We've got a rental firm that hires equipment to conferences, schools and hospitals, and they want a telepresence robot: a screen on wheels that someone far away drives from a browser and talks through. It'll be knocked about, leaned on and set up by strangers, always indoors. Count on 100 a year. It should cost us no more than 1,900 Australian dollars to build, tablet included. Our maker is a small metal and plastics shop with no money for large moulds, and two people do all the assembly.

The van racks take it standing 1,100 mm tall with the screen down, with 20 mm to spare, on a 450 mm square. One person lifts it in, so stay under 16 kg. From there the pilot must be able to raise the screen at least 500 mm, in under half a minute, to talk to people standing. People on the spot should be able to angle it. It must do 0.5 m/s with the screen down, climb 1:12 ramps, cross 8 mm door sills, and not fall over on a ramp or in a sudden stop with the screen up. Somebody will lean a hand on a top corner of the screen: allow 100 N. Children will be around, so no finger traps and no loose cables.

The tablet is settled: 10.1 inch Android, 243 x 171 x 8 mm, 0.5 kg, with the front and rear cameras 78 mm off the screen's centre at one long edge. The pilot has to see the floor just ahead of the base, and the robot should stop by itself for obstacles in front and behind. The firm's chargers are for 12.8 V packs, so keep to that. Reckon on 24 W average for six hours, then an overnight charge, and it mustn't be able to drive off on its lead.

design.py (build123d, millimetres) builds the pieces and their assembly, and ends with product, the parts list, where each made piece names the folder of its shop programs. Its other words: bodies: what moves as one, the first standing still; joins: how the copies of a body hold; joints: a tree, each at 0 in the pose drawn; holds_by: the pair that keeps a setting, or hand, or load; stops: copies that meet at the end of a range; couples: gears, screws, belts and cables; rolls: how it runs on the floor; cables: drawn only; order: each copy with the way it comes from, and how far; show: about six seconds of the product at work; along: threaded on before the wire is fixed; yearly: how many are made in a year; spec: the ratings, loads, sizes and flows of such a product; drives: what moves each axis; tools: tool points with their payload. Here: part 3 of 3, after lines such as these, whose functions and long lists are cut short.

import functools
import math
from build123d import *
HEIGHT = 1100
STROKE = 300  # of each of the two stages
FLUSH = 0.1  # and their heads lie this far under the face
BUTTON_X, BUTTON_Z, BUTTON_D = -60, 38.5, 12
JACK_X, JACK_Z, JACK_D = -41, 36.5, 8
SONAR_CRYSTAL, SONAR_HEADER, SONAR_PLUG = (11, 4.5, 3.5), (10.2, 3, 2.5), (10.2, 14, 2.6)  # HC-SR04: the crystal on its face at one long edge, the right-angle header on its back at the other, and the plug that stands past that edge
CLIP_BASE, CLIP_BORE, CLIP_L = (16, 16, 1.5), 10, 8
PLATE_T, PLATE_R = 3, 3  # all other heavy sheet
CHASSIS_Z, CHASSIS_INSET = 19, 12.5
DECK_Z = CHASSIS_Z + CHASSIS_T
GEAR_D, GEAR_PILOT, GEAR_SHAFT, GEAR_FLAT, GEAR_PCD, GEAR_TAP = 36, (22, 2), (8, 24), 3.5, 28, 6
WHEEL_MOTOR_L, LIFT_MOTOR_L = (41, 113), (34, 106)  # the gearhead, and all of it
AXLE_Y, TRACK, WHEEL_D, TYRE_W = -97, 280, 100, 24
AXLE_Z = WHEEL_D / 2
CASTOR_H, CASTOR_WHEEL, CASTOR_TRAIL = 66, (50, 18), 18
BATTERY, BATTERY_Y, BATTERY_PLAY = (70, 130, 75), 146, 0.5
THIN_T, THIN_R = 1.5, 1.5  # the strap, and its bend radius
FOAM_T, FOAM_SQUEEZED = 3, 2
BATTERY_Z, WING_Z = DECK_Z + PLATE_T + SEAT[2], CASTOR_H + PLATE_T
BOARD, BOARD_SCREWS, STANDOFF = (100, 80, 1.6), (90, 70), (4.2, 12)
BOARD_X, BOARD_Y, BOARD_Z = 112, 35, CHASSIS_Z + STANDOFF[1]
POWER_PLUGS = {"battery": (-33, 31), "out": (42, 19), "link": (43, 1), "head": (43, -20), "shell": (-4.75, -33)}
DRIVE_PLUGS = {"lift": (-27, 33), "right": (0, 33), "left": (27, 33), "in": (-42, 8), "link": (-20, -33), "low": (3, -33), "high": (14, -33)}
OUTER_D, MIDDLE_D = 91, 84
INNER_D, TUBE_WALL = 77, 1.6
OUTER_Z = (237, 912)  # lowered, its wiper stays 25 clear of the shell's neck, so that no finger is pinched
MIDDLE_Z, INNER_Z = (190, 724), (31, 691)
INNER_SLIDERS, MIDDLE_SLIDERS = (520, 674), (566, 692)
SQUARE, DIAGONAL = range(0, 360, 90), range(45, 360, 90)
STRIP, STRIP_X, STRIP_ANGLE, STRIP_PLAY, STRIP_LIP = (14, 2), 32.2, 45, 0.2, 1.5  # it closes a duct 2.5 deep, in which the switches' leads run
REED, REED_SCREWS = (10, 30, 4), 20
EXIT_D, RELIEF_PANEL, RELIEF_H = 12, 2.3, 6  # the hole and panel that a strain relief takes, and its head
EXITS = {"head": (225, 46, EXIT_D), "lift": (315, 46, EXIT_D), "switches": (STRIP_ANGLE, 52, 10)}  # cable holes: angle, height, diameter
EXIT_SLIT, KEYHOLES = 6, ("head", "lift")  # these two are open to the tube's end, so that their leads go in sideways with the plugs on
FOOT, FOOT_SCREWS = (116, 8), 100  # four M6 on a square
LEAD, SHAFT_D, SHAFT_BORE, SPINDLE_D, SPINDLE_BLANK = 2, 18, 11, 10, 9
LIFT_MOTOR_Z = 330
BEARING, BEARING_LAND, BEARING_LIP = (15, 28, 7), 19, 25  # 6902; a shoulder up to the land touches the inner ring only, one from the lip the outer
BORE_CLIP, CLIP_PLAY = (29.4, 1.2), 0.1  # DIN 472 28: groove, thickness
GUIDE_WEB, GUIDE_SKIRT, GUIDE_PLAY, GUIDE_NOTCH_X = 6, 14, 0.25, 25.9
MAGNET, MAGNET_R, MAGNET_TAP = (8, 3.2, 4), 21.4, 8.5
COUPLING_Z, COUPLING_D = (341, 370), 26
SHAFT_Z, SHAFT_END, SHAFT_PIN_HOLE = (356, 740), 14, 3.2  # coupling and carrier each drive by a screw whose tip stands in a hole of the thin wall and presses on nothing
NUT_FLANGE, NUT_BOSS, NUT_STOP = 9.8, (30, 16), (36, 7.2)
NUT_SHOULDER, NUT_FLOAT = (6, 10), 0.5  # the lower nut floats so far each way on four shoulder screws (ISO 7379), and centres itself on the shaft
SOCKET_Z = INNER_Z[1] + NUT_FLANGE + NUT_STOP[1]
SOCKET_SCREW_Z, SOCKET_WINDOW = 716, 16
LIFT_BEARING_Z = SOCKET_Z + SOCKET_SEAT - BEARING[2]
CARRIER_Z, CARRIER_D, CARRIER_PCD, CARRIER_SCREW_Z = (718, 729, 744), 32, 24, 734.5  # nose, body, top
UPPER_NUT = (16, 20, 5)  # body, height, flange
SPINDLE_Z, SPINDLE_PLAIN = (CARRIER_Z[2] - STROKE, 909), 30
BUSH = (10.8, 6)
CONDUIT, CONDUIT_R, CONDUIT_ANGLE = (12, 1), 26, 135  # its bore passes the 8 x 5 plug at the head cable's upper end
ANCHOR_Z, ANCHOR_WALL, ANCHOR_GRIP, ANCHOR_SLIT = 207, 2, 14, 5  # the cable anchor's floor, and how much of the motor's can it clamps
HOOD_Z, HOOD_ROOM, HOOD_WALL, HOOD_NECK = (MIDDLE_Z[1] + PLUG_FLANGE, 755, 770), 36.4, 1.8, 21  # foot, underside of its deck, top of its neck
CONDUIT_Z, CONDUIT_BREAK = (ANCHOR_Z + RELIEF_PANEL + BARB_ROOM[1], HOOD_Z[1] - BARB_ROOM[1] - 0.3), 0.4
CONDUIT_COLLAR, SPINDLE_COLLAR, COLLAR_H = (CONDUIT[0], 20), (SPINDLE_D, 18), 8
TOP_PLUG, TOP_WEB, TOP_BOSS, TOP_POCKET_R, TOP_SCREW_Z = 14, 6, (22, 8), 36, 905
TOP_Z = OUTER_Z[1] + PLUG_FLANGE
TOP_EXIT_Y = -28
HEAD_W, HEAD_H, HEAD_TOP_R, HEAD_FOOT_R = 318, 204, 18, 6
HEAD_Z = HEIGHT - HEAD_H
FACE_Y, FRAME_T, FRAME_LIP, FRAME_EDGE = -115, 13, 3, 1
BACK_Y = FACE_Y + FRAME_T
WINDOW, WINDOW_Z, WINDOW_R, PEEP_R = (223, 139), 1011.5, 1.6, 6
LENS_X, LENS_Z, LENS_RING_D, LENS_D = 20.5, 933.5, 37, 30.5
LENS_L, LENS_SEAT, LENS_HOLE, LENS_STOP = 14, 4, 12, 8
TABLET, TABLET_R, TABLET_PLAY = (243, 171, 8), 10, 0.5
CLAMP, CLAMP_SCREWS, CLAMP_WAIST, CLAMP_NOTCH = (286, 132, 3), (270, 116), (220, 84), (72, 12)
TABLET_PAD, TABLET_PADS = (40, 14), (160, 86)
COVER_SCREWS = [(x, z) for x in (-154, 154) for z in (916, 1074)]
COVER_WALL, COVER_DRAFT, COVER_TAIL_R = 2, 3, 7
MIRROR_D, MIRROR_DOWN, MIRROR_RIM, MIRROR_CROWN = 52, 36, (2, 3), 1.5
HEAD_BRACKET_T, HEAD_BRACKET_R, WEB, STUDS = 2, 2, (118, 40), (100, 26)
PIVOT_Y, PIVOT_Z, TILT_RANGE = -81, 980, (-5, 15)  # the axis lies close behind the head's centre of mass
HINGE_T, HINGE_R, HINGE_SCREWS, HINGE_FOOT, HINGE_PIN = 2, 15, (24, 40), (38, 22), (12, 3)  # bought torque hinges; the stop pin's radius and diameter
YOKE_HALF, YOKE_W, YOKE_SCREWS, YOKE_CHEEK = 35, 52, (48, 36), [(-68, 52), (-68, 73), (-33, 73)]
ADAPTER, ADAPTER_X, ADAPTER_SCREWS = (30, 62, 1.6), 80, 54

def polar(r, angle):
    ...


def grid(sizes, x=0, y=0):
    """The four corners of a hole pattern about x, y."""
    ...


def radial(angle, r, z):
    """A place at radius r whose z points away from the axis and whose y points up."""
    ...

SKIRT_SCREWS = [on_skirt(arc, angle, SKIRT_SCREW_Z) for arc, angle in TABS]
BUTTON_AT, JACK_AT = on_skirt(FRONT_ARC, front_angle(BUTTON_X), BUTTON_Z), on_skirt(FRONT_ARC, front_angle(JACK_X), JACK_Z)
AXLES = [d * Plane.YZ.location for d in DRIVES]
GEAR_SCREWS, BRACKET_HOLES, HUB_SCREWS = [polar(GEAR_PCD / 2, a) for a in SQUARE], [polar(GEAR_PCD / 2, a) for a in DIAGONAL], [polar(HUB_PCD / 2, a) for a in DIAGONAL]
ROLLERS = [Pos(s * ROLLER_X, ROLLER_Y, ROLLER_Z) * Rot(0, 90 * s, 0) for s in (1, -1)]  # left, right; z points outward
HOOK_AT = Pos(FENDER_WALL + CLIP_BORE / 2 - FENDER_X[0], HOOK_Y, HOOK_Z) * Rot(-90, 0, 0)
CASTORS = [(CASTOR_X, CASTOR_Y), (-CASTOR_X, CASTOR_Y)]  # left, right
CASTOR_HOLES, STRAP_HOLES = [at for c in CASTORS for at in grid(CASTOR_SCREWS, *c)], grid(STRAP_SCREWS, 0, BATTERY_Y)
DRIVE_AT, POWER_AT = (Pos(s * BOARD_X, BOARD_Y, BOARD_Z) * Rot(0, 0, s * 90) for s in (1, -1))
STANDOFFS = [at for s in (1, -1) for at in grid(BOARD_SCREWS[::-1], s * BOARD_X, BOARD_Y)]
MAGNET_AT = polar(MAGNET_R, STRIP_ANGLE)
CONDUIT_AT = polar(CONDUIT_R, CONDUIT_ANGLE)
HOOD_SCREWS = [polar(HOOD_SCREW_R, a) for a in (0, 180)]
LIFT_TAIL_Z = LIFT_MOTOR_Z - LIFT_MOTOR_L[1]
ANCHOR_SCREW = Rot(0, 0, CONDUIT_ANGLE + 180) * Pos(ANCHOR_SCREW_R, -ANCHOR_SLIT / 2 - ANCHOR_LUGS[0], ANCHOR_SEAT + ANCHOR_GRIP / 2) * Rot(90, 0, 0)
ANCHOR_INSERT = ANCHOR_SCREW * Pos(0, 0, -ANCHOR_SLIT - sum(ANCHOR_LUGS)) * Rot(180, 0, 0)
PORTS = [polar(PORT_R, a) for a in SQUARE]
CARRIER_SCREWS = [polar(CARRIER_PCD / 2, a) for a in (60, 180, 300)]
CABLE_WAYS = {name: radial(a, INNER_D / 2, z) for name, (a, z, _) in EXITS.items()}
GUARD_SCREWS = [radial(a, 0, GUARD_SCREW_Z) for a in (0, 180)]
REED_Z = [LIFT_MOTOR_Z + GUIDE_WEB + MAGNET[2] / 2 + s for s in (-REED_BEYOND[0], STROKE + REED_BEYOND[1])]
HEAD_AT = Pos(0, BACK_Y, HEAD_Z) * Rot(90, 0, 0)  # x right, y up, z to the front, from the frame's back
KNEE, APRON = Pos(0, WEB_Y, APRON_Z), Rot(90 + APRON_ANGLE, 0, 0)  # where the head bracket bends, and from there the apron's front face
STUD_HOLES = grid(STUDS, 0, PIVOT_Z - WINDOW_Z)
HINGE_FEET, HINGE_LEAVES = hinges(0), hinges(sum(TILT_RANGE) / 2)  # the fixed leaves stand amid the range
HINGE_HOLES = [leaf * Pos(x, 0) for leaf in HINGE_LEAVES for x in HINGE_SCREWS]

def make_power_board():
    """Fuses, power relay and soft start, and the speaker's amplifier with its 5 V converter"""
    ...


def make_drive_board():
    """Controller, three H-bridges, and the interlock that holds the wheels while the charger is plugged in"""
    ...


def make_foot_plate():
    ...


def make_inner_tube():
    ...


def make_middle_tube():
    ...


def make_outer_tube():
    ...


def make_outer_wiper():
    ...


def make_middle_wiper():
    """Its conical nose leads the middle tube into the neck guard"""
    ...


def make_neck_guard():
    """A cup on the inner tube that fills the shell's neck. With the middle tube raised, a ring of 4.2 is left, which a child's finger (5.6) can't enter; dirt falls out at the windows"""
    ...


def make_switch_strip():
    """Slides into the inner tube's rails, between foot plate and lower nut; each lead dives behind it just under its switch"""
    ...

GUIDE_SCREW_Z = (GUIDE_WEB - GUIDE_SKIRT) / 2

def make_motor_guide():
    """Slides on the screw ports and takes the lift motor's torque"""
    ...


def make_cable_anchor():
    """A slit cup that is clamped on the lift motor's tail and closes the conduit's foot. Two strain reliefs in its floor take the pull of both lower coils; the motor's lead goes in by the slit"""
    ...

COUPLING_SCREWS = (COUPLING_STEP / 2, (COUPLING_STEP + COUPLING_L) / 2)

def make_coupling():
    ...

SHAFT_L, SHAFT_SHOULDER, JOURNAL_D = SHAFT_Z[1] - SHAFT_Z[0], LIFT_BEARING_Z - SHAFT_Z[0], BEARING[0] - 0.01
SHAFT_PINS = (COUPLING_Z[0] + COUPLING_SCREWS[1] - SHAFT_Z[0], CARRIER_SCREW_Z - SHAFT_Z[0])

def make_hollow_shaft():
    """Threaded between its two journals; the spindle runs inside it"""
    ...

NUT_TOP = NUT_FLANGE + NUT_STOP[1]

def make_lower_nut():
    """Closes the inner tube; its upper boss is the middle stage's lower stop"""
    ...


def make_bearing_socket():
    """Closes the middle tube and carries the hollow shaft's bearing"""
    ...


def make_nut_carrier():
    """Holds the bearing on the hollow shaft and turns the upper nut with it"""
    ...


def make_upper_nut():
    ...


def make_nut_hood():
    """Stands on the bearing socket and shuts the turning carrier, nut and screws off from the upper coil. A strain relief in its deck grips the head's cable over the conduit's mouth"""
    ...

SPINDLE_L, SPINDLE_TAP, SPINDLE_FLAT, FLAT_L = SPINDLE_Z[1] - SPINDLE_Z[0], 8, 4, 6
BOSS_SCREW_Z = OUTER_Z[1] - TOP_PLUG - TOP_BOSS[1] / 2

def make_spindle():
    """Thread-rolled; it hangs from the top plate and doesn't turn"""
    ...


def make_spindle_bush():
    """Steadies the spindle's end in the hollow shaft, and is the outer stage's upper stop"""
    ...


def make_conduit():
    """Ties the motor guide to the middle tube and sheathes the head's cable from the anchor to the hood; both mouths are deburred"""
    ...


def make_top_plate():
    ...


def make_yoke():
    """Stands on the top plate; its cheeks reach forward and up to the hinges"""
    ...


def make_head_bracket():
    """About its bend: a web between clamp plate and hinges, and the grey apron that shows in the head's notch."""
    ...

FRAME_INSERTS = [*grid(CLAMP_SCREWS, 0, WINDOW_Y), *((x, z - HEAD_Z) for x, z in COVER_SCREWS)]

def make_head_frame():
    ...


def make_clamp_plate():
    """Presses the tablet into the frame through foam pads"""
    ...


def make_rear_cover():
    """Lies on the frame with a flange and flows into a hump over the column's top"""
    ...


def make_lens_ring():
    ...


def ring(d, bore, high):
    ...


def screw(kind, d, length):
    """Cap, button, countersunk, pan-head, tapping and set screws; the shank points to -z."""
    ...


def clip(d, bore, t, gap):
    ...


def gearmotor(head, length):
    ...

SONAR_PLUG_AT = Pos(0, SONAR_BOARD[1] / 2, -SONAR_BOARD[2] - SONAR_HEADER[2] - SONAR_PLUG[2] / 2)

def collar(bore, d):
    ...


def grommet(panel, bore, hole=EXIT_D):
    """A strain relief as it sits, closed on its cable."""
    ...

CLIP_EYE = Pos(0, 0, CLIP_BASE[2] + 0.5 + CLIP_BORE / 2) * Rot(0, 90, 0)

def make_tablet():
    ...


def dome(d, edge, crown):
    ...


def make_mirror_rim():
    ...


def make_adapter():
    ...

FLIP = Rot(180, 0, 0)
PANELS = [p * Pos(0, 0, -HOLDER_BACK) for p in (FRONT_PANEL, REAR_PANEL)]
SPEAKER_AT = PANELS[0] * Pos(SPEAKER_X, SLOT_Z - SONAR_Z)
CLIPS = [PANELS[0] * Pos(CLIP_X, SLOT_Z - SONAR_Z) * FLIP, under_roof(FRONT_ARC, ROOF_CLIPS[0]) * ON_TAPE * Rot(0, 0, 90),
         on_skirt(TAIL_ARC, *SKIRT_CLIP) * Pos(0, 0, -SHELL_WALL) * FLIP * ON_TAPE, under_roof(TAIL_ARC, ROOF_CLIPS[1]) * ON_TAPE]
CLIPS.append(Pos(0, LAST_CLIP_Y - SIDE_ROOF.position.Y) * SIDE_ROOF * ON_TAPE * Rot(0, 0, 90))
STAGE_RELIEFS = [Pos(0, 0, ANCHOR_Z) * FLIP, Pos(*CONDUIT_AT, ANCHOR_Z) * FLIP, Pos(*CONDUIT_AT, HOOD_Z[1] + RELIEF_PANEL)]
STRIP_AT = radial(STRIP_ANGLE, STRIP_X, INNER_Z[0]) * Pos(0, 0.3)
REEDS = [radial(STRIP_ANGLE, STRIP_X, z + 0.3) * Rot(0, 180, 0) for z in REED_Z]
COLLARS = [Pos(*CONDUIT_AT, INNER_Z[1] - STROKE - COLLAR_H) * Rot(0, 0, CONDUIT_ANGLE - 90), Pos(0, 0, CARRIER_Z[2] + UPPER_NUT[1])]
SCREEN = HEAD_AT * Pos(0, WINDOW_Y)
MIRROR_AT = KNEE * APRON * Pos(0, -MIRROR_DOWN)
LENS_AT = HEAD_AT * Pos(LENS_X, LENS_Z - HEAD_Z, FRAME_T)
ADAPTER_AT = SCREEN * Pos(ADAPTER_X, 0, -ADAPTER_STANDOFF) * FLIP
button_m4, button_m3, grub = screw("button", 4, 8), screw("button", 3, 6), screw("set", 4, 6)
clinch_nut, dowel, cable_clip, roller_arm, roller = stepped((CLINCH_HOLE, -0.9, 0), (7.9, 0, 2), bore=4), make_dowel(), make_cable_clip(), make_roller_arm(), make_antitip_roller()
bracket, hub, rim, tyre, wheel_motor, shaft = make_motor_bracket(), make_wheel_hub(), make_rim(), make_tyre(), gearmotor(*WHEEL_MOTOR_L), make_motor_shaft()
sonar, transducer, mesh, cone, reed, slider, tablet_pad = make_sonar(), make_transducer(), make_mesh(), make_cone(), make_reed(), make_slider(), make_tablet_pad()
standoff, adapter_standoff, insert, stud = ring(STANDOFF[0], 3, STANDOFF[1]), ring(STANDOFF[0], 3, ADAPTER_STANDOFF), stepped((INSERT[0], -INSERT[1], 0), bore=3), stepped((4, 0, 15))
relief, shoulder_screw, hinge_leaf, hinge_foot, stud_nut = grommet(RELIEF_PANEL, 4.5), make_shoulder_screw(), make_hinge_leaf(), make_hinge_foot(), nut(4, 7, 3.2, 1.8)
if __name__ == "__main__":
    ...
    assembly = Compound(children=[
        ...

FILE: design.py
        *[Pos(x, y, WING_Z + THIN_T) * button_m3 for x, y in STRAP_HOLES],  # Strap screw
        *[Pos(x, y, CHASSIS_Z) * standoff for x, y in STANDOFFS],  # Standoff
        POWER_AT * make_power_board(),  # Power board-1
        DRIVE_AT * make_drive_board(),  # Drive board-1
        *[Pos(x, y, BOARD_Z + BOARD[2]) * button_m3 for x, y in STANDOFFS],  # Board screw
        Pos(0, 0, DECK_Z) * make_foot_plate(),  # Foot plate-1
        *[Pos(x, y, CHASSIS_Z) * FLIP * screw("button", 6, 12) for x, y in grid(FOOT_SCREWS)],  # Column screw
        *[Pos(x, y, DECK_Z + FLUSH) * FLIP * screw("sunk", 5, 20) for x, y in PORTS],  # Foot screw
        Pos(0, 0, INNER_Z[0]) * make_inner_tube(),  # Inner tube-1
        Location() * make_neck_guard(),  # Neck guard-1
        *[s * Pos(0, 0, OUTER_D / 2 - FLUSH) * screw("sunk", 3, 10) for s in GUARD_SCREWS],  # Guard screw
        *[CABLE_WAYS[name] * relief for name in KEYHOLES],  # Strain relief
        *[at * relief for at in STAGE_RELIEFS],  # Strain relief
        CABLE_WAYS["switches"] * grommet(2.1, 4.2, EXITS["switches"][2]),  # Grommet-1
        STRIP_AT * make_switch_strip(),  # Switch strip-1
        *[r * reed for r in REEDS],  # Limit switch
        *[r * Pos(0, s * REED_SCREWS / 2, REED[2]) * screw("pan", 2, 6) for r in REEDS for s in (-1, 1)],  # Switch screw
        Pos(0, 0, INNER_Z[1]) * make_lower_nut(),  # Lower lift nut-1
        *[Pos(x, y, INNER_Z[1] + NUT_SHOULDER[1]) * shoulder_screw for x, y in PORTS],  # Lower nut screw
        *[radial(a, INNER_D / 2, z) * slider for a in DIAGONAL for z in INNER_SLIDERS],  # Slider
        *[radial(a, MIDDLE_D / 2, z) * slider for a in DIAGONAL for z in MIDDLE_SLIDERS],  # Slider
        Pos(0, 0, LIFT_MOTOR_Z) * gearmotor(*LIFT_MOTOR_L),  # Lift motor-1
        Pos(0, 0, LIFT_MOTOR_Z) * shaft,  # Lift motor shaft-1
        Pos(0, 0, LIFT_MOTOR_Z) * make_motor_guide(),  # Motor guide-1
        *[Pos(x, y, LIFT_MOTOR_Z + GUIDE_WEB) * screw("cap", 3, 10) for x, y in GEAR_SCREWS],  # Lift motor screw
        Pos(*MAGNET_AT, LIFT_MOTOR_Z + GUIDE_WEB) * ring(*MAGNET),  # Magnet-1
        Pos(*MAGNET_AT, LIFT_MOTOR_Z + GUIDE_WEB + MAGNET[2]) * screw("cap", 3, 10),  # Magnet screw-1
        Pos(*CONDUIT_AT, CONDUIT_Z[0]) * make_conduit(),  # Conduit-1
        *[radial(CONDUIT_ANGLE, CONDUIT_R + CONDUIT[0] / 2 + 4, z) * screw("set", 3, 4) for z in (LIFT_MOTOR_Z + GUIDE_SCREW_Z, SOCKET_SCREW_Z)],  # Conduit set screw
        Location() * make_cable_anchor(),  # Cable anchor-1
        ANCHOR_INSERT * insert,  # Anchor insert-1
        ANCHOR_SCREW * screw("cap", 3, 16),  # Anchor screw-1
        COLLARS[0] * collar(*CONDUIT_COLLAR),  # Conduit collar-1
        COLLARS[1] * collar(*SPINDLE_COLLAR),  # Stop collar-1
        *[c * radial(0, bore / 2 + 4, COLLAR_H / 2) * screw("set", 4, 4) for c, (bore, _) in zip(COLLARS, (CONDUIT_COLLAR, SPINDLE_COLLAR))],  # Collar set screw
        Pos(0, 0, COUPLING_Z[0]) * make_coupling(),  # Coupling-1
        radial(0, GEAR_FLAT + 6, COUPLING_Z[0] + COUPLING_SCREWS[0]) * grub,  # Coupling set screw-1
        *[radial(0, d / 2, SHAFT_Z[0] + z) * screw("sunk", 3, 10) for d, z in zip((COUPLING_D, CARRIER_D), SHAFT_PINS)],  # Shaft screw
        Pos(0, 0, SHAFT_Z[0]) * make_hollow_shaft(),  # Hollow shaft-1
        Pos(0, 0, SOCKET_Z) * make_bearing_socket(),  # Bearing socket-1
        Pos(0, 0, LIFT_BEARING_Z) * ring(BEARING[1], BEARING_LAND + 0.3, BEARING[2]),  # Lift bearing outer-1
        Pos(0, 0, LIFT_BEARING_Z) * ring(BEARING_LAND + 0.2, BEARING[0], BEARING[2]),  # Lift bearing inner-1
        Pos(0, 0, LIFT_BEARING_Z - BORE_CLIP[1]) * clip(BORE_CLIP[0], 24, BORE_CLIP[1], 7),  # Housing circlip-1
        Pos(0, 0, CARRIER_Z[0]) * make_nut_carrier(),  # Nut carrier-1
        Pos(0, 0, CARRIER_Z[2]) * make_upper_nut(),  # Upper lift nut-1
        *[Pos(x, y, CARRIER_Z[2] + UPPER_NUT[2]) * screw("cap", 3, 10) for x, y in CARRIER_SCREWS],  # Upper nut screw
        Pos(0, 0, HOOD_Z[0]) * make_nut_hood(),  # Nut hood-1
        *[Pos(x, y, HOOD_Z[0] + RELIEF_PANEL) * screw("button", 3, 8) for x, y in HOOD_SCREWS],  # Hood screw
        Pos(0, 0, SPINDLE_Z[0]) * make_spindle(),  # Spindle-1
        Pos(0, 0, SPINDLE_Z[0] - BUSH[1]) * make_spindle_bush(),  # Spindle bush-1
        *[at * screw("cap", 4, 12) for at in (Pos(0, 0, SPINDLE_Z[0] - BUSH[1]) * FLIP, Pos(0, 0, TOP_Z))],  # Spindle screw
        Pos(0, 0, MIDDLE_Z[0]) * make_middle_tube(),  # Middle tube-1
        Pos(0, 0, MIDDLE_Z[0]) * make_middle_wiper(),  # Middle wiper-1
        *[radial(a, d / 2 - FLUSH, z) * screw("sunk", 3, 10) for d, z in ((MIDDLE_D, SOCKET_SCREW_Z), (OUTER_D, TOP_SCREW_Z)) for a in SQUARE],  # Tube screw
        Pos(0, 0, OUTER_Z[0]) * make_outer_tube(),  # Outer tube-1
        Pos(0, 0, OUTER_Z[0]) * make_outer_wiper(),  # Outer wiper-1
        Pos(0, 0, OUTER_Z[1]) * make_top_plate(),  # Top plate-1
        radial(0, SPINDLE_FLAT + 6, BOSS_SCREW_Z) * grub,  # Spindle set screw-1
        Pos(0, TOP_EXIT_Y, TOP_Z) * grommet(TOP_WEB, 4.5),  # Top strain relief-1
        Pos(0, 0, TOP_Z) * make_yoke(),  # Yoke-1
        *[Pos(x, y, TOP_Z + PLATE_T) * button_m4 for x, y in grid(YOKE_SCREWS)],  # Yoke screw
        *[h * hinge_leaf for h in HINGE_LEAVES],  # Hinge leaf
        *[h * hinge_foot for h in HINGE_FEET],  # Hinge foot
        *[h * Pos(0, 0, HINGE_T) * button_m4 for h in HINGE_HOLES],  # Hinge screw
        *[h * Pos(0, 0, -PLATE_T) * FLIP * clinch_nut for h in HINGE_HOLES],  # Hinge nut
        KNEE * make_head_bracket(),  # Head bracket-1
        MIRROR_AT * make_mirror_rim(),  # Mirror rim-1
        MIRROR_AT * Pos(0, 0, 1) * dome(MIRROR_D - 2 * MIRROR_RIM[0], MIRROR_RIM[1] - 1.5, MIRROR_CROWN),  # Floor mirror-1

        SCREEN * make_clamp_plate(),  # Clamp plate-1
        *[SCREEN * Pos(x, y) * FLIP * stud for x, y in STUD_HOLES],  # Stud
        *[SCREEN * Pos(x, y, -CLAMP[2] - HEAD_BRACKET_T - HINGE_T) * FLIP * stud_nut for x, y in STUD_HOLES],  # Stud nut
        *[SCREEN * Pos(ADAPTER_X, s * ADAPTER_SCREWS / 2) * FLIP * adapter_standoff for s in (-1, 1)],  # Adapter standoff
        ADAPTER_AT * make_adapter(),  # USB adapter-1
        *[ADAPTER_AT * Pos(0, s * ADAPTER_SCREWS / 2, ADAPTER[2]) * button_m3 for s in (-1, 1)],  # Adapter screw
        *[SCREEN * Pos(x, y) * tablet_pad for x, y in grid(TABLET_PADS)],  # Tablet pad
        SCREEN * Pos(0, 0, FOAM_SQUEEZED) * make_tablet(),  # Tablet-1
        HEAD_AT * make_head_frame(),  # Head frame-1
        *[HEAD_AT * Pos(x, y) * FLIP * insert for x, y in FRAME_INSERTS],  # Frame insert
        *[SCREEN * Pos(x, y, -CLAMP[2]) * FLIP * screw("button", 3, 8) for x, y in grid(CLAMP_SCREWS)],  # Clamp screw
        LENS_AT * make_lens_ring(),  # Lens ring-1
        LENS_AT * Pos(0, 0, LENS_L - LENS_SEAT) * dome(LENS_D, LENS_SEAT - 1, 3),  # Wide-angle lens-1
        HEAD_AT * make_rear_cover(),  # Rear cover-1
        *[HEAD_AT * Pos(x, z - HEAD_Z, -COVER_WALL) * FLIP * button_m3 for x, z in COVER_SCREWS],  # Cover screw
    ])


# ---------------------------------------------------------------- product
def copies(name, *numbers):
    return [f"{name}-{n}" for n in numbers or [1]]


def made(name, material, finish, **more):
    return {name: {"folder": name.lower().replace(" ", "_"), "material": material, "finish": finish, **more}}


def bought(what, *names, **more):
    return {name: {"bought": what, **more} for name in names}


def thread(male, d, pitch, start, end):
    return {"male": male, "d": d, "pitch": pitch, "from": list(start), "to": list(end)}


def put(*names, way=None, travel=30, **more):
    return {"put": [c for n in names for c in ([n] if isinstance(n, str) else n)], **({"from": [round(v, 5) for v in way], "travel": travel} if way else {}), **more}


def out_of(place, sign=1):
    """The way that a place's z points."""
    return Plane(place).z_dir * sign


def one_by_one(name, places, first=1, travel=20, sign=1):
    return [put(f"{name}-{first + k}", way=out_of(p, sign), travel=travel) for k, p in enumerate(places)]


def headed(points):
    """Each point with its way: its own, if it has six numbers, or else the mean of the ways from and to its neighbours."""
    spots = [Vector(*p[:3]) for p in points]
    steps = [Vector(), *((b - a).normalized() for a, b in zip(spots, spots[1:])), Vector()]
    return [(at, (Vector(*p[3:]) if len(p) > 3 else a + b).normalized()) for p, at, a, b in zip(points, spots, steps, steps[1:])]


def cable(d, finish, *runs):
    """runs: (body, points); the cable passes each point along its own way."""
    bodies, points = zip(*((body, p) for body, points in runs for p in points))
    return {"d": d, "finish": finish, "through": [[body, [round(v, 2) for v in p], [round(v, 3) for v in w]] for body, (p, w) in zip(bodies, headed(points))]}


def straight(place, *heights):
    """Points, with their way, of a straight run along a place's z; a single one heads away from the place."""
    way = out_of(place, math.copysign(1, heights[-1] - heights[0] or heights[0]))
    return [(*(place * Pos(0, 0, h)).position, *way) for h in heights]


def coil(r, start, turns, low, high):
    steps = round(4 * turns)
    return [(*polar(r, start + 90 * k), low + (high - low) * k / steps) for k in range(steps + 1)]


def plug(at, plugs, name, *heights):
    """Points over a board's socket."""
    return [tuple((at * Pos(*plugs[name], BOARD[2] + h)).position) for h in heights or (0, 16)]


power, drive = functools.partial(plug, POWER_AT, POWER_PLUGS), functools.partial(plug, DRIVE_AT, DRIVE_PLUGS)
X, Y, Z = Vector(1, 0, 0), Vector(0, 1, 0), Vector(0, 0, 1)
STEEL, ALUMINIUM, SHEET_ALUMINIUM, PROFILE, ACETAL = "mild steel S235", "aluminium 6061-T6", "aluminium 5052-H32", "aluminium 6063-T6", "acetal (POM)"
WHEEL_GEARMOTOR = "planetary gear motor 36 mm 12 V 15 W, 51:1, 0.8 N m at 125 rpm, output shaft in two ball bearings (200 N radial at 17 mm from the face), with magnetic encoder and suppression capacitors"
LIFT_GEARMOTOR = "planetary gear motor 36 mm 12 V 20 W, 14:1, 0.4 N m at 360 rpm, with magnetic encoder and suppression capacitors"
WHEEL = "wheel 100 x 24, aluminium rim with bonded polyurethane tyre, 16 bore, four holes on 28"
CASTOR = "swivel castor 50 mm, ball race, polyurethane wheel, 40 kg"
HINGE = "torque hinge 0.3 N m, with stops at 10 degrees each way"
SONAR = "ultrasonic sensor module HC-SR04, 5 V, with lead and plug"
MIRROR = "convex mirror 52 mm, self-adhesive"
SIDES = ("left", "right")
GEAR_THREADS = [thread(False, 3, 0.5, (x, y, 0), (x, y, -GEAR_TAP)) for x, y in GEAR_SCREWS]
fours = lambda name, n: copies(name, *range(4 * n - 3, 4 * n + 1))
collar_thread = lambda bore, d: [thread(False, 4, 0.7, (d / 2, 0, COLLAR_H / 2), (bore / 2, 0, COLLAR_H / 2))]


def wheel_body(n):
    return [*(f"{name}-{n}" for name in ("Wheel motor shaft", "Wheel hub", "Hub set screw", "Rim", "Tyre")), *fours("Wheel screw", n)]


def drive_steps(n):
    """One wheel drive, built on the bench and set onto its dowels."""
    out = out_of(AXLES[n - 1])
    return [
        {"group": f"drive {n}", "steps": [
            put(f"Motor bracket-{n}"), put(f"Wheel motor-{n}", f"Wheel motor shaft-{n}", way=-out, travel=45), put(fours("Wheel motor screw", n), way=out),
            put(f"Wheel hub-{n}", way=out), put(f"Hub set screw-{n}", way=Z), put(f"Rim-{n}", f"Tyre-{n}", way=out), put(fours("Wheel screw", n), way=out)]},
        put(f"@drive {n}", way=Z, travel=80), put(fours("Chassis screw", n), way=-Z)]


def roller_steps(n):
    out = out_of(ROLLERS[n - 1])
    return [{"group": f"roller {n}", "steps": [put(f"Roller arm-{n}"), put(f"Antitip roller-{n}", way=out), put(f"Roller screw-{n}", way=out)]},
            put(f"@roller {n}", way=Z), put(copies("Arm screw", 2 * n - 1, 2 * n), way=-Z)]


def castor_steps(n):
    return [put(fours("Castor nut", n), way=Z), put([f"Castor {part}-{n}" for part in ("plate", "fork", "wheel")], way=-Z, travel=55), put(fours("Castor screw", n), way=-Z, travel=70)]


def sensor_steps(n, holder):
    back = out_of(PANELS[n - 1], -1)
    return [put(holder, way=back, travel=20), put(f"Ultrasonic sensor-{n}", *(copies(name, 2 * n - 1, 2 * n) for name in ("Ultrasonic transducer", "Transducer mesh", "Transducer cone")), way=back, travel=20),
            put(copies("Sensor screw", 2 * n - 1, 2 * n), way=back, travel=12)]


ALL_FOUR, ALL_EIGHT = range(1, 5), range(1, 9)
LIFT_ORDER = [
    {"group": "switches", "steps": [put("Switch strip-1"), put(copies("Limit switch", 1, 2), way=out_of(REEDS[0])), put(copies("Switch screw", *ALL_FOUR), way=out_of(REEDS[0]))]},
    {"group": "fixed tube", "steps": [put("Inner tube-1"), put("@switches", way=Z, travel=680)]},
    {"group": "socket", "steps": [put("Bearing socket-1"), put("Lift bearing outer-1", "Lift bearing inner-1", way=-Z), put("Housing circlip-1", way=-Z)]},
    {"group": "spindle", "steps": [put("Spindle-1"), put("Stop collar-1", way=Z, travel=160), put("Collar set screw-2", way=X), put("Upper lift nut-1", way=-Z, travel=330), put("Spindle bush-1", way=-Z), put("Spindle screw-1", way=-Z)]},
    {"group": "anchor", "steps": [put("Cable anchor-1"), put("Anchor insert-1", way=out_of(ANCHOR_INSERT))]},
    {"group": "middle stage", "steps": [put("Middle tube-1"), put("Middle wiper-1", way=-Z)]},
    {"group": "outer stage", "steps": [put("Outer tube-1"), put("Outer wiper-1", way=-Z)]},
    put("Motor guide-1"), put("Magnet-1", way=Z), put("Magnet screw-1", way=Z), put("Lift motor-1", "Lift motor shaft-1", way=-Z, travel=45), put(copies("Lift motor screw", *ALL_FOUR), way=Z),
    put("Coupling-1", way=Z), put("Coupling set screw-1", way=X), put("Hollow shaft-1", way=Z), put("Shaft screw-1", way=X),
    put("@anchor", way=-Z, travel=50), put("Anchor screw-1", way=out_of(ANCHOR_SCREW)), put("Conduit-1", way=Z, travel=540), put("Conduit set screw-1", way=(*polar(1, CONDUIT_ANGLE), 0)),
    put(copies("Strain relief", 3, 4), way=-Z), put("Conduit collar-1", way=Z, travel=380), put("Collar set screw-1", way=Plane(COLLARS[0]).x_dir),
    put("Lower lift nut-1", way=Z, travel=90), put("@fixed tube", way=-Z, travel=500), put(copies("Lower nut screw", *ALL_FOUR), way=Z, travel=80),
    put("@socket", way=Z, travel=50), put("Conduit set screw-2", way=(*polar(1, CONDUIT_ANGLE), 0)), put("Nut carrier-1", way=Z), put("Shaft screw-2", way=X),
    put("@spindle", way=Z, travel=330), put(copies("Upper nut screw", 1, 2, 3), way=Z), put("Nut hood-1", way=Z, travel=190), put(copies("Hood screw", 1, 2), way=Z, travel=50), put("Strain relief-5", way=Z),
    *one_by_one("Slider", [radial(a, 0, 0) for a in DIAGONAL for _ in INNER_SLIDERS]), put("@middle stage", way=-Z, travel=710), *one_by_one("Tube screw", [radial(a, 0, 0) for a in SQUARE]),
    put("Top plate-1", way=Z), put("Spindle screw-2", way=Z), put("Spindle set screw-1", way=X, travel=45), put("Top strain relief-1", way=Z),
    *one_by_one("Slider", [radial(a, 0, 0) for a in DIAGONAL for _ in MIDDLE_SLIDERS], 9), put("@outer stage", way=-Z, travel=900), *one_by_one("Tube screw", [radial(a, 0, 0) for a in SQUARE], 5),
    put("Neck guard-1", way=-Z, travel=190), *one_by_one("Guard screw", GUARD_SCREWS),
    *one_by_one("Strain relief", [CABLE_WAYS[name] for name in KEYHOLES]), put("Grommet-1", way=out_of(CABLE_WAYS["switches"])), put("Foot plate-1", way=-Z), put(copies("Foot screw", *ALL_FOUR), way=-Z)]

COIL_R = (22, 25)  # under the lift motor, and round the spindle
lift_coil, head_coil, top_coil = coil(COIL_R[0], 90, 5.5, 88, 168), coil(COIL_R[0], 270, 5.5, 88, 167), coil(COIL_R[1], 180, 7, 784, 868)
along = lambda place, *heights: [tuple((place * Pos(0, 0, h)).position) for h in heights]
way_in = lambda name: straight(CABLE_WAYS[name], 12, -5)
sonar_lead = lambda panel: straight(panel * SONAR_PLUG_AT * Rot(-90, 0, 0), SONAR_PLUG[1])
through = lambda eye, sign=1: straight(eye, -sign * CLIP_L / 2, sign * CLIP_L / 2)
LOOM_R = 2.95  # the shell's five leads lie on this circle, in their clips and between them
FRONT_RUN = [*through(CLIPS[0] * CLIP_EYE, -1), (-82, -133, 80), (-62, -123, 114), *through(CLIPS[1] * CLIP_EYE, -1), (-58, -52, 160), (-76, -22, 159)]
SERVICE_LOOP = [(-150, -22, 122), (-162, -54, 112), (-148, -90, 114), (-120, -116, 112), (-98, -110, 96), (-108, -88, 82)]  # it lies on the wheel guard, and lets the shell rise 130 to reach its plug
SHELL_RUN = [*through(CLIPS[4] * CLIP_EYE), *SERVICE_LOOP, *through(HOOK_AT), (-122, -24, 90), (-134, 10, 88)]


def in_loom(k, points, pin):
    """Lead k's own line in the bundle that runs through those points, and from there down into that place of the 13-way plug."""
    across, up = polar(LOOM_R, 72 * k)
    sides = [(at, way, way.cross(Z).normalized()) for at, way in headed(points)]
    return [*((*(at + side * across + side.cross(way) * up), *way) for at, way, side in sides), *straight(POWER_AT * Pos(*POWER_PLUGS["shell"], BOARD[2]) * Pos(2.5 * (pin - 7), 0), 16, 0)]


def switch_lead(n):
    """Limit switch n's lead, from the board: in at its strain relief, up the duct behind the strip, and out by the slot under the switch."""
    side, exit_z, end, duct, front = (-1, 1)[n - 1], EXITS["switches"][1], REED_Z[n - 1] - REED[1] / 2, STRIP_X + STRIP[1] + 1.3, STRIP_X - REED[2] / 2
    way = [(INNER_D / 2 + 12, 1.05, exit_z, -X), (duct, 1.05, exit_z, -X), (duct - 6.5, 1.05, exit_z + 6.5, Z), (duct, 1.05, exit_z + 26, Z), (duct, 2.6, exit_z + 45, Z),
           (duct, 2.6, end - 40, Z), (duct, 1.3, end - 19, Z), (front, 0, end - 3, Z), (front, 0, end, Z)]
    return [(*Vector(r, side * across, z).rotate(Axis.Z, STRIP_ANGLE), *w.rotate(Axis.Z, STRIP_ANGLE)) for r, across, z, w in way]


product = {
    "name": "Telepresence robot",
    "yearly": 100,
    "pieces": {
        **made("Shell", "ABS", "white plastic"), **made("Grille cloth", "fabric", "#b4b8c8 fabric"), **made("Front holder", "ABS", "black plastic"), **made("Rear holder", "ABS", "black plastic"),
        **made("Chassis", STEEL, "zinc steel"), **made("Motor bracket", STEEL, "zinc steel"), **made("Wheel hub", ALUMINIUM, "aluminium"), **made("Castor bridge", STEEL, "zinc steel"),
        **made("Battery strap", STEEL, "zinc steel"), **made("Battery pad", "foam", "black foam"), **made("Battery seat", "ABS", "black plastic"),
        **made("Roller arm", ALUMINIUM, "black anodised"), **made("Antitip roller", ACETAL, "black plastic"), **made("Left wheel guard", "PA12", "black plastic"), **made("Right wheel guard", "PA12", "black plastic"),
        **made("Power board", "FR4", "green plastic"), **made("Drive board", "FR4", "green plastic"),
        **made("Foot plate", ALUMINIUM, "aluminium"), **made("Inner tube", PROFILE, "black anodised"), **made("Middle tube", PROFILE, "black anodised"), **made("Outer tube", PROFILE, "black anodised"),
        **made("Slider", ACETAL, "black plastic"), **made("Middle wiper", "PA12", "black plastic"), **made("Outer wiper", "PA12", "black plastic"), **made("Neck guard", "PA12", "black plastic"), **made("Switch strip", SHEET_ALUMINIUM, "aluminium"),
        **made("Motor guide", ACETAL, "white plastic"), **made("Coupling", ALUMINIUM, "aluminium"), **made("Conduit", PROFILE, "aluminium"), **made("Cable anchor", "PA12", "black plastic"), **made("Nut hood", "PA12", "black plastic"),
        **made("Hollow shaft", ALUMINIUM, "aluminium", threads=[thread(True, SHAFT_D, LEAD, (0, 0, SHAFT_END), (0, 0, SHAFT_SHOULDER))]),
        **made("Lower lift nut", ACETAL, "white plastic", threads=[thread(False, SHAFT_D, LEAD, (0, 0, -NUT_BOSS[1]), (0, 0, NUT_TOP))]),
        **made("Spindle", ALUMINIUM, "aluminium", threads=[thread(True, SPINDLE_D, LEAD, (0, 0, 0), (0, 0, SPINDLE_L - SPINDLE_PLAIN))]),
        **made("Upper lift nut", ACETAL, "white plastic", threads=[thread(False, SPINDLE_D, LEAD, (0, 0, 0), (0, 0, UPPER_NUT[1]))]),
        **made("Spindle bush", ACETAL, "white plastic"), **made("Bearing socket", ALUMINIUM, "aluminium"), **made("Nut carrier", ALUMINIUM, "aluminium"), **made("Top plate", ALUMINIUM, "black anodised"),
        **made("Yoke", SHEET_ALUMINIUM, "black anodised"), **made("Head bracket", SHEET_ALUMINIUM, "#7d7a86 paint"), **made("Clamp plate", ALUMINIUM, "aluminium"), **made("Tablet pad", "foam", "black foam"),
        **made("Head frame", "ABS", "white plastic"), **made("Lens ring", ALUMINIUM, "aluminium"), **made("Rear cover", "ABS", "white plastic"),
        **bought(WHEEL_GEARMOTOR, "Wheel motor", finish="steel", material="steel", grams=380, threads=GEAR_THREADS), **bought(WHEEL_GEARMOTOR, "Wheel motor shaft", finish="steel", material="steel", grams=14),
        **bought(LIFT_GEARMOTOR, "Lift motor", finish="steel", material="steel", grams=350, threads=GEAR_THREADS), **bought(LIFT_GEARMOTOR, "Lift motor shaft", finish="steel", material="steel", grams=14),
        **bought(WHEEL, "Rim", finish="aluminium", material="aluminium", grams=90), **bought(WHEEL, "Tyre", finish="black rubber", material="TPU", grams=60),
        **bought(CASTOR, "Castor plate", "Castor fork", finish="zinc steel", material="steel", grams=45), **bought(CASTOR, "Castor wheel", finish="dark grey rubber", material="TPU", grams=38),
        **bought("BEARING 6902", "Lift bearing outer", "Lift bearing inner"), **bought("circlip DIN 472 28 x 1.2", "Housing circlip", finish="blackened steel", material="spring steel", flexible=True),
        **bought("LiFePO4 battery pack 12.8 V 14 Ah with protection board and thermistor", "Battery", finish="#2456a8 plastic", material="plastic", grams=1500),
        **bought(SONAR, "Ultrasonic sensor", finish="#1d4f9c plastic", material="FR4", grams=4), **bought(SONAR, "Ultrasonic transducer", finish="aluminium", material="aluminium", grams=2),
        **bought(SONAR, "Transducer mesh", finish="#34343e paint", material="steel", grams=0.2), **bought(SONAR, "Transducer cone", finish="aluminium", material="aluminium", grams=0.1),
        **bought("speaker 4 ohm 3 W, 70 x 31", "Speaker", finish="black plastic", material="steel", grams=32),
        **bought("latching push button switch 12 mm, 24 V 2 A", "Power button", finish="#b9c6cc plastic", material="plastic", grams=6, threads=[thread(True, BUTTON_D, 0.75, (0, 0, 0), (0, 0, -13))]),
        **bought("panel nut M12 x 0.75", "Button nut", finish="steel", material="brass", threads=[thread(False, BUTTON_D, 0.75, (0, 0, 0), (0, 0, 2.5))]),
        **bought("JACK 5.5x2.1 with a break contact, three lugs", "Charging socket", finish="dark grey plastic"), **bought("panel nut M8 x 1", "Socket nut", finish="steel", material="brass", threads=[thread(False, JACK_D, 1, (0, 0, 0), (0, 0, 2))]),
        **bought("reed limit switch, normally closed, opens at 1.5 to 2 mT, flange mount, with lead", "Limit switch", finish="black plastic", material="plastic", grams=4), **bought("ring magnet 8 x 3.2 x 4, neodymium N42, magnetised along its axis", "Magnet", finish="chrome", material="steel", grams=1.3),
        **bought("shaft collar 10 x 18 x 8", "Stop collar", finish="zinc steel", material="steel", threads=collar_thread(*SPINDLE_COLLAR)),
        **bought("shaft collar 12 x 20 x 8", "Conduit collar", finish="zinc steel", material="steel", threads=collar_thread(*CONDUIT_COLLAR)),
        **bought("split strain-relief grommet for two 2 mm leads, 10 mm hole", "Grommet", finish="black rubber", material="rubber"), **bought("self-adhesive cable clip 10 mm", "Cable clip", finish="black plastic", material="PA6"),
        **bought("split strain-relief grommet for 4.5 mm cable, 12 mm hole", "Strain relief", finish="black rubber", material="rubber"),
        **bought("split strain-relief grommet for 4.5 mm cable, 12 mm hole in a 6 mm panel", "Top strain relief", finish="black rubber", material="rubber"),
        **bought("10.1 inch Android tablet with touch screen and two cameras, 5 V 2 A", "Tablet", finish="#2b3154 plastic", material="glass", grams=490),
        **bought("wide-angle converter lens 30.5 mm", "Wide-angle lens", finish="#141a30 plastic", material="glass", grams=9),
        **bought(MIRROR, "Mirror rim", finish="black plastic", material="ABS", grams=3), **bought(MIRROR, "Floor mirror", finish="chrome", material="glass", grams=9),
        **bought("USB OTG charging and serial adapter with audio lead, 12 V in, 5 V 2.4 A out", "USB adapter", finish="#1d4f9c plastic", material="FR4", grams=14),
        **bought(HINGE, "Hinge leaf", "Hinge foot", finish="zinc steel", material="steel", grams=24),
        **bought("shoulder screw ISO 7379 6 x 10, M5, with thread lock", "Lower nut screw", "Roller screw", finish="blackened steel", material="steel", threads=[thread(True, 5, 0.8, (0, 0, -NUT_SHOULDER[1]), (0, 0, -NUT_SHOULDER[1] - 9.5))]),
        **bought("ISO10511 M4", "Stud nut"), **bought("ISO2338 4x8", "Dowel"),
        **bought("STUD M4x15", "Stud"), **bought("CLINCH M4", "Hinge nut", "Castor nut"), **bought("STANDOFF M3x12", "Standoff"), **bought("STANDOFF M3x6", "Adapter standoff"), **bought("INSERT M3x4", "Frame insert", "Speaker insert", "Anchor insert"),
        **bought("ISO7380 M4x8", "Skirt screw", finish="stainless steel"), **bought("ISO7380 M4x8 with thread lock", "Chassis screw", "Castor screw", "Hinge screw", "Yoke screw"), **bought("ISO7380 M4x10 with thread lock", "Wheel screw", "Arm screw"),
        **bought("ISO7380 M3x6 with thread lock", "Strap screw", "Wheel guard screw"), **bought("ISO7380 M3x8 with thread lock", "Wheel motor screw", "Hood screw"), **bought("ISO7380 M3x8", "Clamp screw"),
        **bought("ISO7380 M3x6", "Board screw", "Adapter screw", "Cover screw", "Speaker screw"), **bought("ISO7045 M2x6 with thread lock", "Switch screw"), **bought("ISO7380 M6x12 with thread lock", "Column screw"),
        **bought("ISO4762 M4x12 with thread lock", "Spindle screw"), **bought("ISO4762 M3x10 with thread lock", "Lift motor screw", "Upper nut screw"), **bought("ISO4762 M3x10", "Magnet screw", finish="stainless steel"), **bought("ISO4762 M3x16 with thread lock", "Anchor screw"),
        **bought("ISO10642 M3x10 with thread lock", "Tube screw", "Guard screw", "Shaft screw"), **bought("ISO10642 M5x20 with thread lock", "Foot screw"),
        **bought("ISO4026 M4x6 with thread lock", "Hub set screw", "Coupling set screw", "Spindle set screw"),
        **bought("ISO4026 M3x4 with thread lock", "Conduit set screw"), **bought("ISO4026 M4x4 with thread lock", "Collar set screw"), **bought("TAPPING 1.7x6", "Sensor screw"),
    },
    "bodies": {
        "base": ["Chassis-1"],
        "left wheel": wheel_body(1), "right wheel": wheel_body(2),
        **{f"{side} {body}": [f"Castor {part}-{n}"] for n, side in enumerate(SIDES, 1) for body, part in (("fork", "fork"), ("castor", "wheel"))},
        **{f"{side} roller": [f"Antitip roller-{n}"] for n, side in enumerate(SIDES, 1)},
        "middle stage": ["Middle tube-1", "Middle wiper-1", "Bearing socket-1", "Lift bearing outer-1", "Housing circlip-1", "Conduit-1", "Conduit collar-1", "Collar set screw-1", "Motor guide-1", "Magnet-1", "Magnet screw-1", "Lift motor-1",
                         "Cable anchor-1", "Anchor insert-1", "Anchor screw-1", "Nut hood-1", *copies("Hood screw", 1, 2), *copies("Strain relief", 3, 4, 5),
                         *copies("Conduit set screw", 1, 2), *copies("Lift motor screw", *ALL_FOUR), *copies("Tube screw", *ALL_FOUR), *copies("Slider", *range(9, 17))],
        "lift screw": ["Hollow shaft-1", "Lift motor shaft-1", "Coupling-1", "Lift bearing inner-1", "Nut carrier-1", "Coupling set screw-1", "Upper lift nut-1", *copies("Shaft screw", 1, 2), *copies("Upper nut screw", 1, 2, 3)],
        "outer stage": ["Outer tube-1", "Outer wiper-1", "Top plate-1", "Spindle-1", "Spindle bush-1", "Spindle set screw-1", "Stop collar-1", "Collar set screw-2", "Top strain relief-1", "Yoke-1", *copies("Tube screw", 5, 6, 7, 8), *copies("Yoke screw", *ALL_FOUR),
                        *copies("Spindle screw", 1, 2), *copies("Hinge leaf", 1, 2), *copies("Hinge screw", *ALL_FOUR), *copies("Hinge nut", *ALL_FOUR)],
        "head": ["Head bracket-1", "Mirror rim-1", "Floor mirror-1", "Clamp plate-1", "USB adapter-1", "Tablet-1", "Head frame-1", "Lens ring-1", "Wide-angle lens-1", "Rear cover-1", *copies("Frame insert", *ALL_EIGHT),
                 *copies("Hinge foot", 1, 2), *copies("Adapter standoff", 1, 2), *copies("Adapter screw", 1, 2), *(c for name in ("Stud", "Stud nut", "Tablet pad", "Clamp screw", "Cover screw") for c in copies(name, *ALL_FOUR))],
    },
    "joins": [
        *([name, "Shell-1", "glue"] for name in ("Front holder-1", "Rear holder-1", "Grille cloth-1")),
        *([c, "Chassis-1", "press"] for c in copies("Dowel", *ALL_FOUR)),
        *([f"Slider-{first + k}", tube, "press"] for first, tube in ((0, "Inner tube-1"), (8, "Middle tube-1")) for k in ALL_EIGHT),
        *([c, "Chassis-1", "press"] for c in copies("Standoff", *ALL_EIGHT)), *([c, "Castor bridge-1", "press"] for c in copies("Castor nut", *ALL_EIGHT)), *([c, "Yoke-1", "press"] for c in copies("Hinge nut", *ALL_FOUR)),
        *([c, "Clamp plate-1", "press"] for c in copies("Stud", *ALL_FOUR) + copies("Adapter standoff", 1, 2)),
        *([c, "Head frame-1", "press"] for c in copies("Frame insert", *ALL_EIGHT)), *([c, "Front holder-1", "press"] for c in copies("Speaker insert", *ALL_FOUR)), ["Anchor insert-1", "Cable anchor-1", "press"],
        ["Cable anchor-1", "Lift motor-1", "clamp"],
        *([c, "Clamp plate-1", "glue"] for c in copies("Tablet pad", *ALL_FOUR)), ["Battery seat-1", "Castor bridge-1", "glue"], ["Battery pad-1", "Battery strap-1", "glue"],
        ["Cable clip-1", "Front holder-1", "glue"], *([c, "Shell-1", "glue"] for c in copies("Cable clip", 2, 3, 4, 5)), ["Lens ring-1", "Head frame-1", "glue"],
        ["Middle wiper-1", "Middle tube-1", "glue"], ["Outer wiper-1", "Outer tube-1", "glue"], ["Mirror rim-1", "Head bracket-1", "glue"], ["Wide-angle lens-1", "Lens ring-1", "glue"],
    ],
    "joints": [
        *({"name": name, "type": "hinge", "on": "base", "moves": name, "at": [s * TRACK / 2, AXLE_Y, AXLE_Z], "axis": [1, 0, 0]} for name, s in (("left wheel", 1), ("right wheel", -1))),
        *(j for side, (x, y) in zip(SIDES, CASTORS) for j in (
            {"name": f"{side} swivel", "type": "hinge", "on": "base", "moves": f"{side} fork", "at": [x, y, CASTOR_H - 5], "axis": [0, 0, 1]},
            {"name": f"{side} castor", "type": "hinge", "on": f"{side} fork", "moves": f"{side} castor", "at": [x, y + CASTOR_TRAIL, CASTOR_WHEEL[0] / 2], "axis": [1, 0, 0]})),
        *({"name": f"{side} roller", "type": "hinge", "on": "base", "moves": f"{side} roller", "at": list(along(at, NUT_SHOULDER[1] / 2)[0]), "axis": [1, 0, 0]} for side, at in zip(SIDES, ROLLERS)),
        {"name": "lift", "type": "slide", "on": "base", "moves": "middle stage", "at": [0, 0, sum(INNER_SLIDERS) / 2], "axis": [0, 0, 1], "range": [0, STROKE]},
        {"name": "lift screw", "type": "hinge", "on": "middle stage", "moves": "lift screw", "at": [0, 0, LIFT_BEARING_Z], "axis": [0, 0, 1]},
        {"name": "upper lift", "type": "slide", "on": "middle stage", "moves": "outer stage", "at": [0, 0, sum(MIDDLE_SLIDERS) / 2], "axis": [0, 0, 1], "range": [0, STROKE]},
        {"name": "tilt", "type": "hinge", "on": "outer stage", "moves": "head", "at": [0, PIVOT_Y, PIVOT_Z], "axis": [-1, 0, 0], "range": list(TILT_RANGE), "holds_by": ["Hinge leaf-1", "Hinge foot-1"]},  # 0.6 N m of friction against 0.2 of weight
    ],
    "couples": [
        {"follows": "lift screw", "drive": "lift", "ratio": -360 / LEAD, "between": ["Hollow shaft-1", "Lower lift nut-1"], "left": True},
        {"follows": "upper lift", "drive": "lift screw", "ratio": -LEAD / 360, "between": ["Spindle-1", "Upper lift nut-1"]},
    ],
    "stops": [
        {"joint": "lift", "at": 0, "between": ["Bearing socket-1", "Lower lift nut-1"]}, {"joint": "lift", "at": STROKE, "between": ["Conduit collar-1", "Lower lift nut-1"]},
        *({"joint": "tilt", "at": a, "between": ["Hinge foot-1", "Hinge leaf-1"]} for a in TILT_RANGE),
    ],
    "rolls": {"along": [0, -1, 0], "wheels": [["left wheel", "Tyre-1"], ["right wheel", "Tyre-2"], *([f"{side} castor", f"Castor wheel-{n}"] for n, side in enumerate(SIDES, 1))]},
    "drives": [
        *({"joint": name, "by": [f"Wheel motor-{n}", f"Wheel motor shaft-{n}"], "rated": 0.8, "peak": 1.5, "speed": 750} for n, name in ((1, "left wheel"), (2, "right wheel"))),
        {"joint": "lift", "by": ["Lift motor-1", "Lift motor shaft-1"], "rated": 225, "peak": 450, "speed": 12},  # 0.4 N m through screws of 18% efficiency; both stages move: 110 N and 24 mm/s at the head
    ],
    "tools": [{"on": "Head frame-1", "at": [0, FACE_Y, LENS_Z], "payload_kg": 0}],  # it carries nothing but its own tablet
    # Rails
    #   12.8 V, 13.2 A at most: battery, XT30 plug, 15 A fuse, 16 A relay and a soft-start transistor on the power board, then the "out" lead (XT30) to the drive board.
    #     The power button holds both relay and transistor, so either cuts all drives. The relay closes without load; the transistor then fills the capacitors at under 4 A.
    #   14.6 V, 2 A: charging socket, through its own fuse and a diode to the battery.
    #     A plug in the socket opens its break contact. That line puts both wheel bridges to sleep, whatever the controller does, and the controller reads it and tells the pilot; a broken wire does the same.
    #   12.8 V, 1.1 A: from the switched rail or the charger, through a diode each, a fuse and the head cable to the USB adapter, which makes the tablet's 5 V, 2.4 A. So the tablet charges with the robot off.
    #     The adapter can't feed the dead rails then: its transmit line only pulls low, through a diode, and the clamps on its lines go to ground alone.
    #   5 V, 1 A: converter on the power board, for the amplifier and the ultrasonic sensors.
    #   5 V, 0.1 A: converter module on the drive board, for the controller and encoders. The link lead carries the serial line, the sensors' signals and the socket's contact between the boards.
    # Loads
    #   left and right wheel motor, lift motor: a DRV8874 each (4 A limit) on the drive board, whose current and fault the controller reads; each six-core lead also brings its encoder's 5 V and two channels.
    #   front and rear ultrasonic sensor, speaker, power button, charging socket: one 13-way plug on the power board, at the end of a service loop.
    #   Lower and upper limit switch: two-core leads to the controller; both open at their limit, so a cut lead stops the lift in that direction.
    #   Tablet: supply, serial line and sound through the head cable and the USB adapter. That cable is threaded upward, its small plug first; each end of each coil is gripped by a strain relief.
    # Limits that the controller keeps, by the lift's encoder and the bridges' currents
    #   0.65 m/s lowered, falling to 0.35 m/s raised; 0.8 m/s2 starting and stopping; the lift stops and backs off when its current rises by a third;
    #   the wheels stop when the tablet's gyroscope reports a pitch of 6 degrees within a second.
    "cables": [
        cable(5, "red rubber", ("base", [(-BATTERY[0] / 2, 96, 82), (-52, 93, 81), (-74, 78, 70), *power("battery", 18, 0)])),
        cable(5, "red rubber", ("base", [*power("out", 0, 18), (-84, -20, 72), (-52, -50, 82), (0, -60, 86), (52, -50, 82), (92, -20, 72), *drive("in", 18, 0)])),
        cable(4, "grey rubber", ("base", [*power("link"), (-102, -22, 76), (-58, -60, 90), (0, -70, 94), (60, -60, 90), (116, -14, 86), (140, 10, 68), *drive("link", 16, 0)])),
        cable(3, "black rubber", ("base", [*straight(BUTTON_AT, -20), (-48, -130, 44), (-34, -131, 54), (-36, -141, 64), *in_loom(3, FRONT_RUN + SHELL_RUN, 3.5)])),
        cable(3, "red rubber", ("base", [*straight(JACK_AT, -13), (-31, -138, 39), (-19, -138, 51), (-30, -146, 62), *in_loom(4, FRONT_RUN + SHELL_RUN, 1.5)])),
        cable(4, "grey rubber", ("base", [*sonar_lead(PANELS[0]), (-14, -147, 75.5, -1, 0, 0), *in_loom(0, FRONT_RUN + SHELL_RUN, 7.5)])),
        cable(3, "black rubber", ("base", [*straight(SPEAKER_AT * Pos(-16, 3), -9), (14, -132, 73, -1, 0, 0), (-20, -139, 73), *in_loom(1, FRONT_RUN + SHELL_RUN, 12.5)])),
        cable(4, "grey rubber", ("base", [*sonar_lead(PANELS[1]), (-15, 218, 77, -1, 0, 0), *through(CLIPS[2] * CLIP_EYE), (-72, 190, 96), (-66, 140, 124), *through(CLIPS[3] * CLIP_EYE),
                                          (-92, 50, 148), (-74, 6, 156), *in_loom(2, SHELL_RUN, 9.5)])),
        cable(4, "black rubber", ("base", [(18, AXLE_Y, AXLE_Z + 16, *Z), (28, -88, 78), (46, -70, 76), (57, -34, 75), (62, 20, 76), (74, 54, 66), *drive("left", 16, 0)])),
        cable(4, "black rubber", ("base", [(-18, AXLE_Y, AXLE_Z + 16, *Z), (-8, -86, 79), (12, -66, 77), (42, -38, 84), (62, 0, 82), (75, 28, 66), *drive("right", 16, 0)])),
        cable(4.5, "black rubber", ("base", [*drive("lift"), (78, -6, 64), (72, -28, 60), (56, -43, 49), *way_in("lift"), (13, -11, 57), (17, 0, 74), (15, 17, 85), *lift_coil[:12]]),
              ("middle stage", [*lift_coil[12:], *straight(STAGE_RELIEFS[0], RELIEF_H, ANCHOR_Z - LIFT_TAIL_Z)])),
        cable(4.5, "grey rubber", ("base", [*power("head"), (-120, -16, 66), (-90, -34, 62), (-58, -44, 50), *way_in("head"), (-5, -6, 53), (-10, 7, 65), (-21, 2, 80), (-19, -15, 86), *head_coil[:12]]),
              ("middle stage", [*head_coil[12:], *straight(STAGE_RELIEFS[1], RELIEF_H, 0), *straight(STAGE_RELIEFS[2], 0, RELIEF_H), *top_coil[:14]]),
              ("outer stage", [*top_coil[14:], (-12, -26, 876), *straight(Pos(0, TOP_EXIT_Y, TOP_Z), -18, 14)]),
              ("head", [(4, -44, 972), (16, -62, 1006), (42, -76, 1024), (ADAPTER_X - 13, BACK_Y + 11, WINDOW_Z + 12)])),
        cable(2, "black rubber", ("base", [*drive("low"), (128, 40, 62), (90, 48, 58), (58, 49, 54), *switch_lead(1)])),
        cable(2, "black rubber", ("base", [*drive("high"), (128, 50, 63), (90, 52, 59), (57, 52, 54), *switch_lead(2)])),
        cable(3, "black rubber", ("head", [(ADAPTER_X + 13, BACK_Y + 11, WINDOW_Z), (112, BACK_Y + 10, WINDOW_Z + 8), (134, BACK_Y + 5, WINDOW_Z + 16), (144, BACK_Y - 3, WINDOW_Z + 8), (135, BACK_Y - 6, WINDOW_Z), (TABLET[0] / 2, BACK_Y - 6, WINDOW_Z)])),
    ],

    "order": [
        put("Chassis-1"), put(copies("Standoff", *ALL_EIGHT), way=-Z), put(copies("Dowel", *ALL_FOUR), way=Z),
        {"group": "column", "steps": LIFT_ORDER}, put("@column", way=Z), put(copies("Column screw", *ALL_FOUR), way=-Z), *roller_steps(1), *roller_steps(2), *drive_steps(1), *drive_steps(2),
        put("Left wheel guard-1", "Right wheel guard-1", way=Z, travel=90), put(copies("Wheel guard screw", *ALL_FOUR), way=Z, travel=90),
        {"group": "bridge", "steps": [put("Castor bridge-1"), *castor_steps(1), *castor_steps(2), put("Battery seat-1", way=Z, travel=50)]},
        put("@bridge", way=Z, travel=80), put(fours("Chassis screw", 3), way=-Z), put("Battery-1", way=Z, travel=90),
        {"group": "strap", "steps": [put("Battery strap-1"), put("Battery pad-1", way=-Z, travel=50)]}, put("@strap", way=Z, travel=50), put(copies("Strap screw", *ALL_FOUR), way=Z, travel=50),
        put("Power board-1", "Drive board-1", way=Z, travel=80), put(copies("Board screw", *ALL_EIGHT), way=Z),
        {"group": "shell", "steps": [
            put("Shell-1"), put("Grille cloth-1", way=Y), *sensor_steps(1, "Front holder-1"), *sensor_steps(2, "Rear holder-1"), put(copies("Speaker insert", *ALL_FOUR), way=Y), put("Speaker-1", way=Y), put(copies("Speaker screw", *ALL_FOUR), way=Y),
            *one_by_one("Cable clip", CLIPS), put("Power button-1", way=out_of(BUTTON_AT)), put("Button nut-1", way=out_of(BUTTON_AT, -1)), put("Charging socket-1", way=out_of(JACK_AT)), put("Socket nut-1", way=out_of(JACK_AT, -1))]},
        put("@shell", way=Z, travel=930), *one_by_one("Skirt screw", SKIRT_SCREWS),
        {"group": "clamp", "steps": [put("Clamp plate-1"), put(copies("Stud", *ALL_FOUR), copies("Adapter standoff", 1, 2), way=-Y), put(copies("Tablet pad", *ALL_FOUR), way=-Y), put("USB adapter-1", way=Y), put(copies("Adapter screw", 1, 2), way=Y)]},
        {"group": "bracket", "steps": [put("Head bracket-1"), put("Mirror rim-1", "Floor mirror-1", way=out_of(MIRROR_AT))]},
        {"group": "yoke", "steps": [
            put("Yoke-1"), *one_by_one("Hinge nut", HINGE_HOLES, sign=-1), *(put(f"Hinge leaf-{n}", f"Hinge foot-{n}", way=out_of(at)) for n, at in enumerate(HINGE_LEAVES, 1)), *one_by_one("Hinge screw", HINGE_HOLES)]},
        {"group": "head", "steps": [
            put("Head frame-1"), put(copies("Frame insert", *ALL_EIGHT), way=Y), put("Lens ring-1", way=-Y), put("Wide-angle lens-1", way=-Y), put("Tablet-1", way=Y),
            put("@clamp", way=Y), put(copies("Clamp screw", *ALL_FOUR), way=Y), put("@bracket", way=Y), put("@yoke", way=Y), put(copies("Stud nut", *ALL_FOUR), way=Y, travel=130)]},
        put("@head", way=Z, travel=40), put(copies("Yoke screw", *ALL_FOUR), way=Z, travel=80),
        put("Rear cover-1", way=Y, travel=160), put(copies("Cover screw", *ALL_FOUR), way=Y),
    ],
    "show": [
        {"move": {"roll": 450}, "seconds": 1.5}, {"move": {"lift": STROKE}, "seconds": 2}, {"move": {"tilt": TILT_RANGE[0]}, "seconds": 0.5},
        {"move": {"lift": 0, "tilt": TILT_RANGE[1]}, "seconds": 1.5}, {"move": {"roll": 0, "tilt": 0}, "seconds": 1.2},
    ],
    "spec": {"size": [None, None, HEIGHT], "grams": 12000, "volts": 12.8, "watts": 24, "run_hours": 6,
             "loads": [{"on": "Head frame-1", "newtons": 100, "way": [0, 0, -1], "at": [HEAD_W / 2 - HEAD_TOP_R, FACE_Y + FRAME_T / 2, HEIGHT]}]},  # a hand leans on the head's corner
}
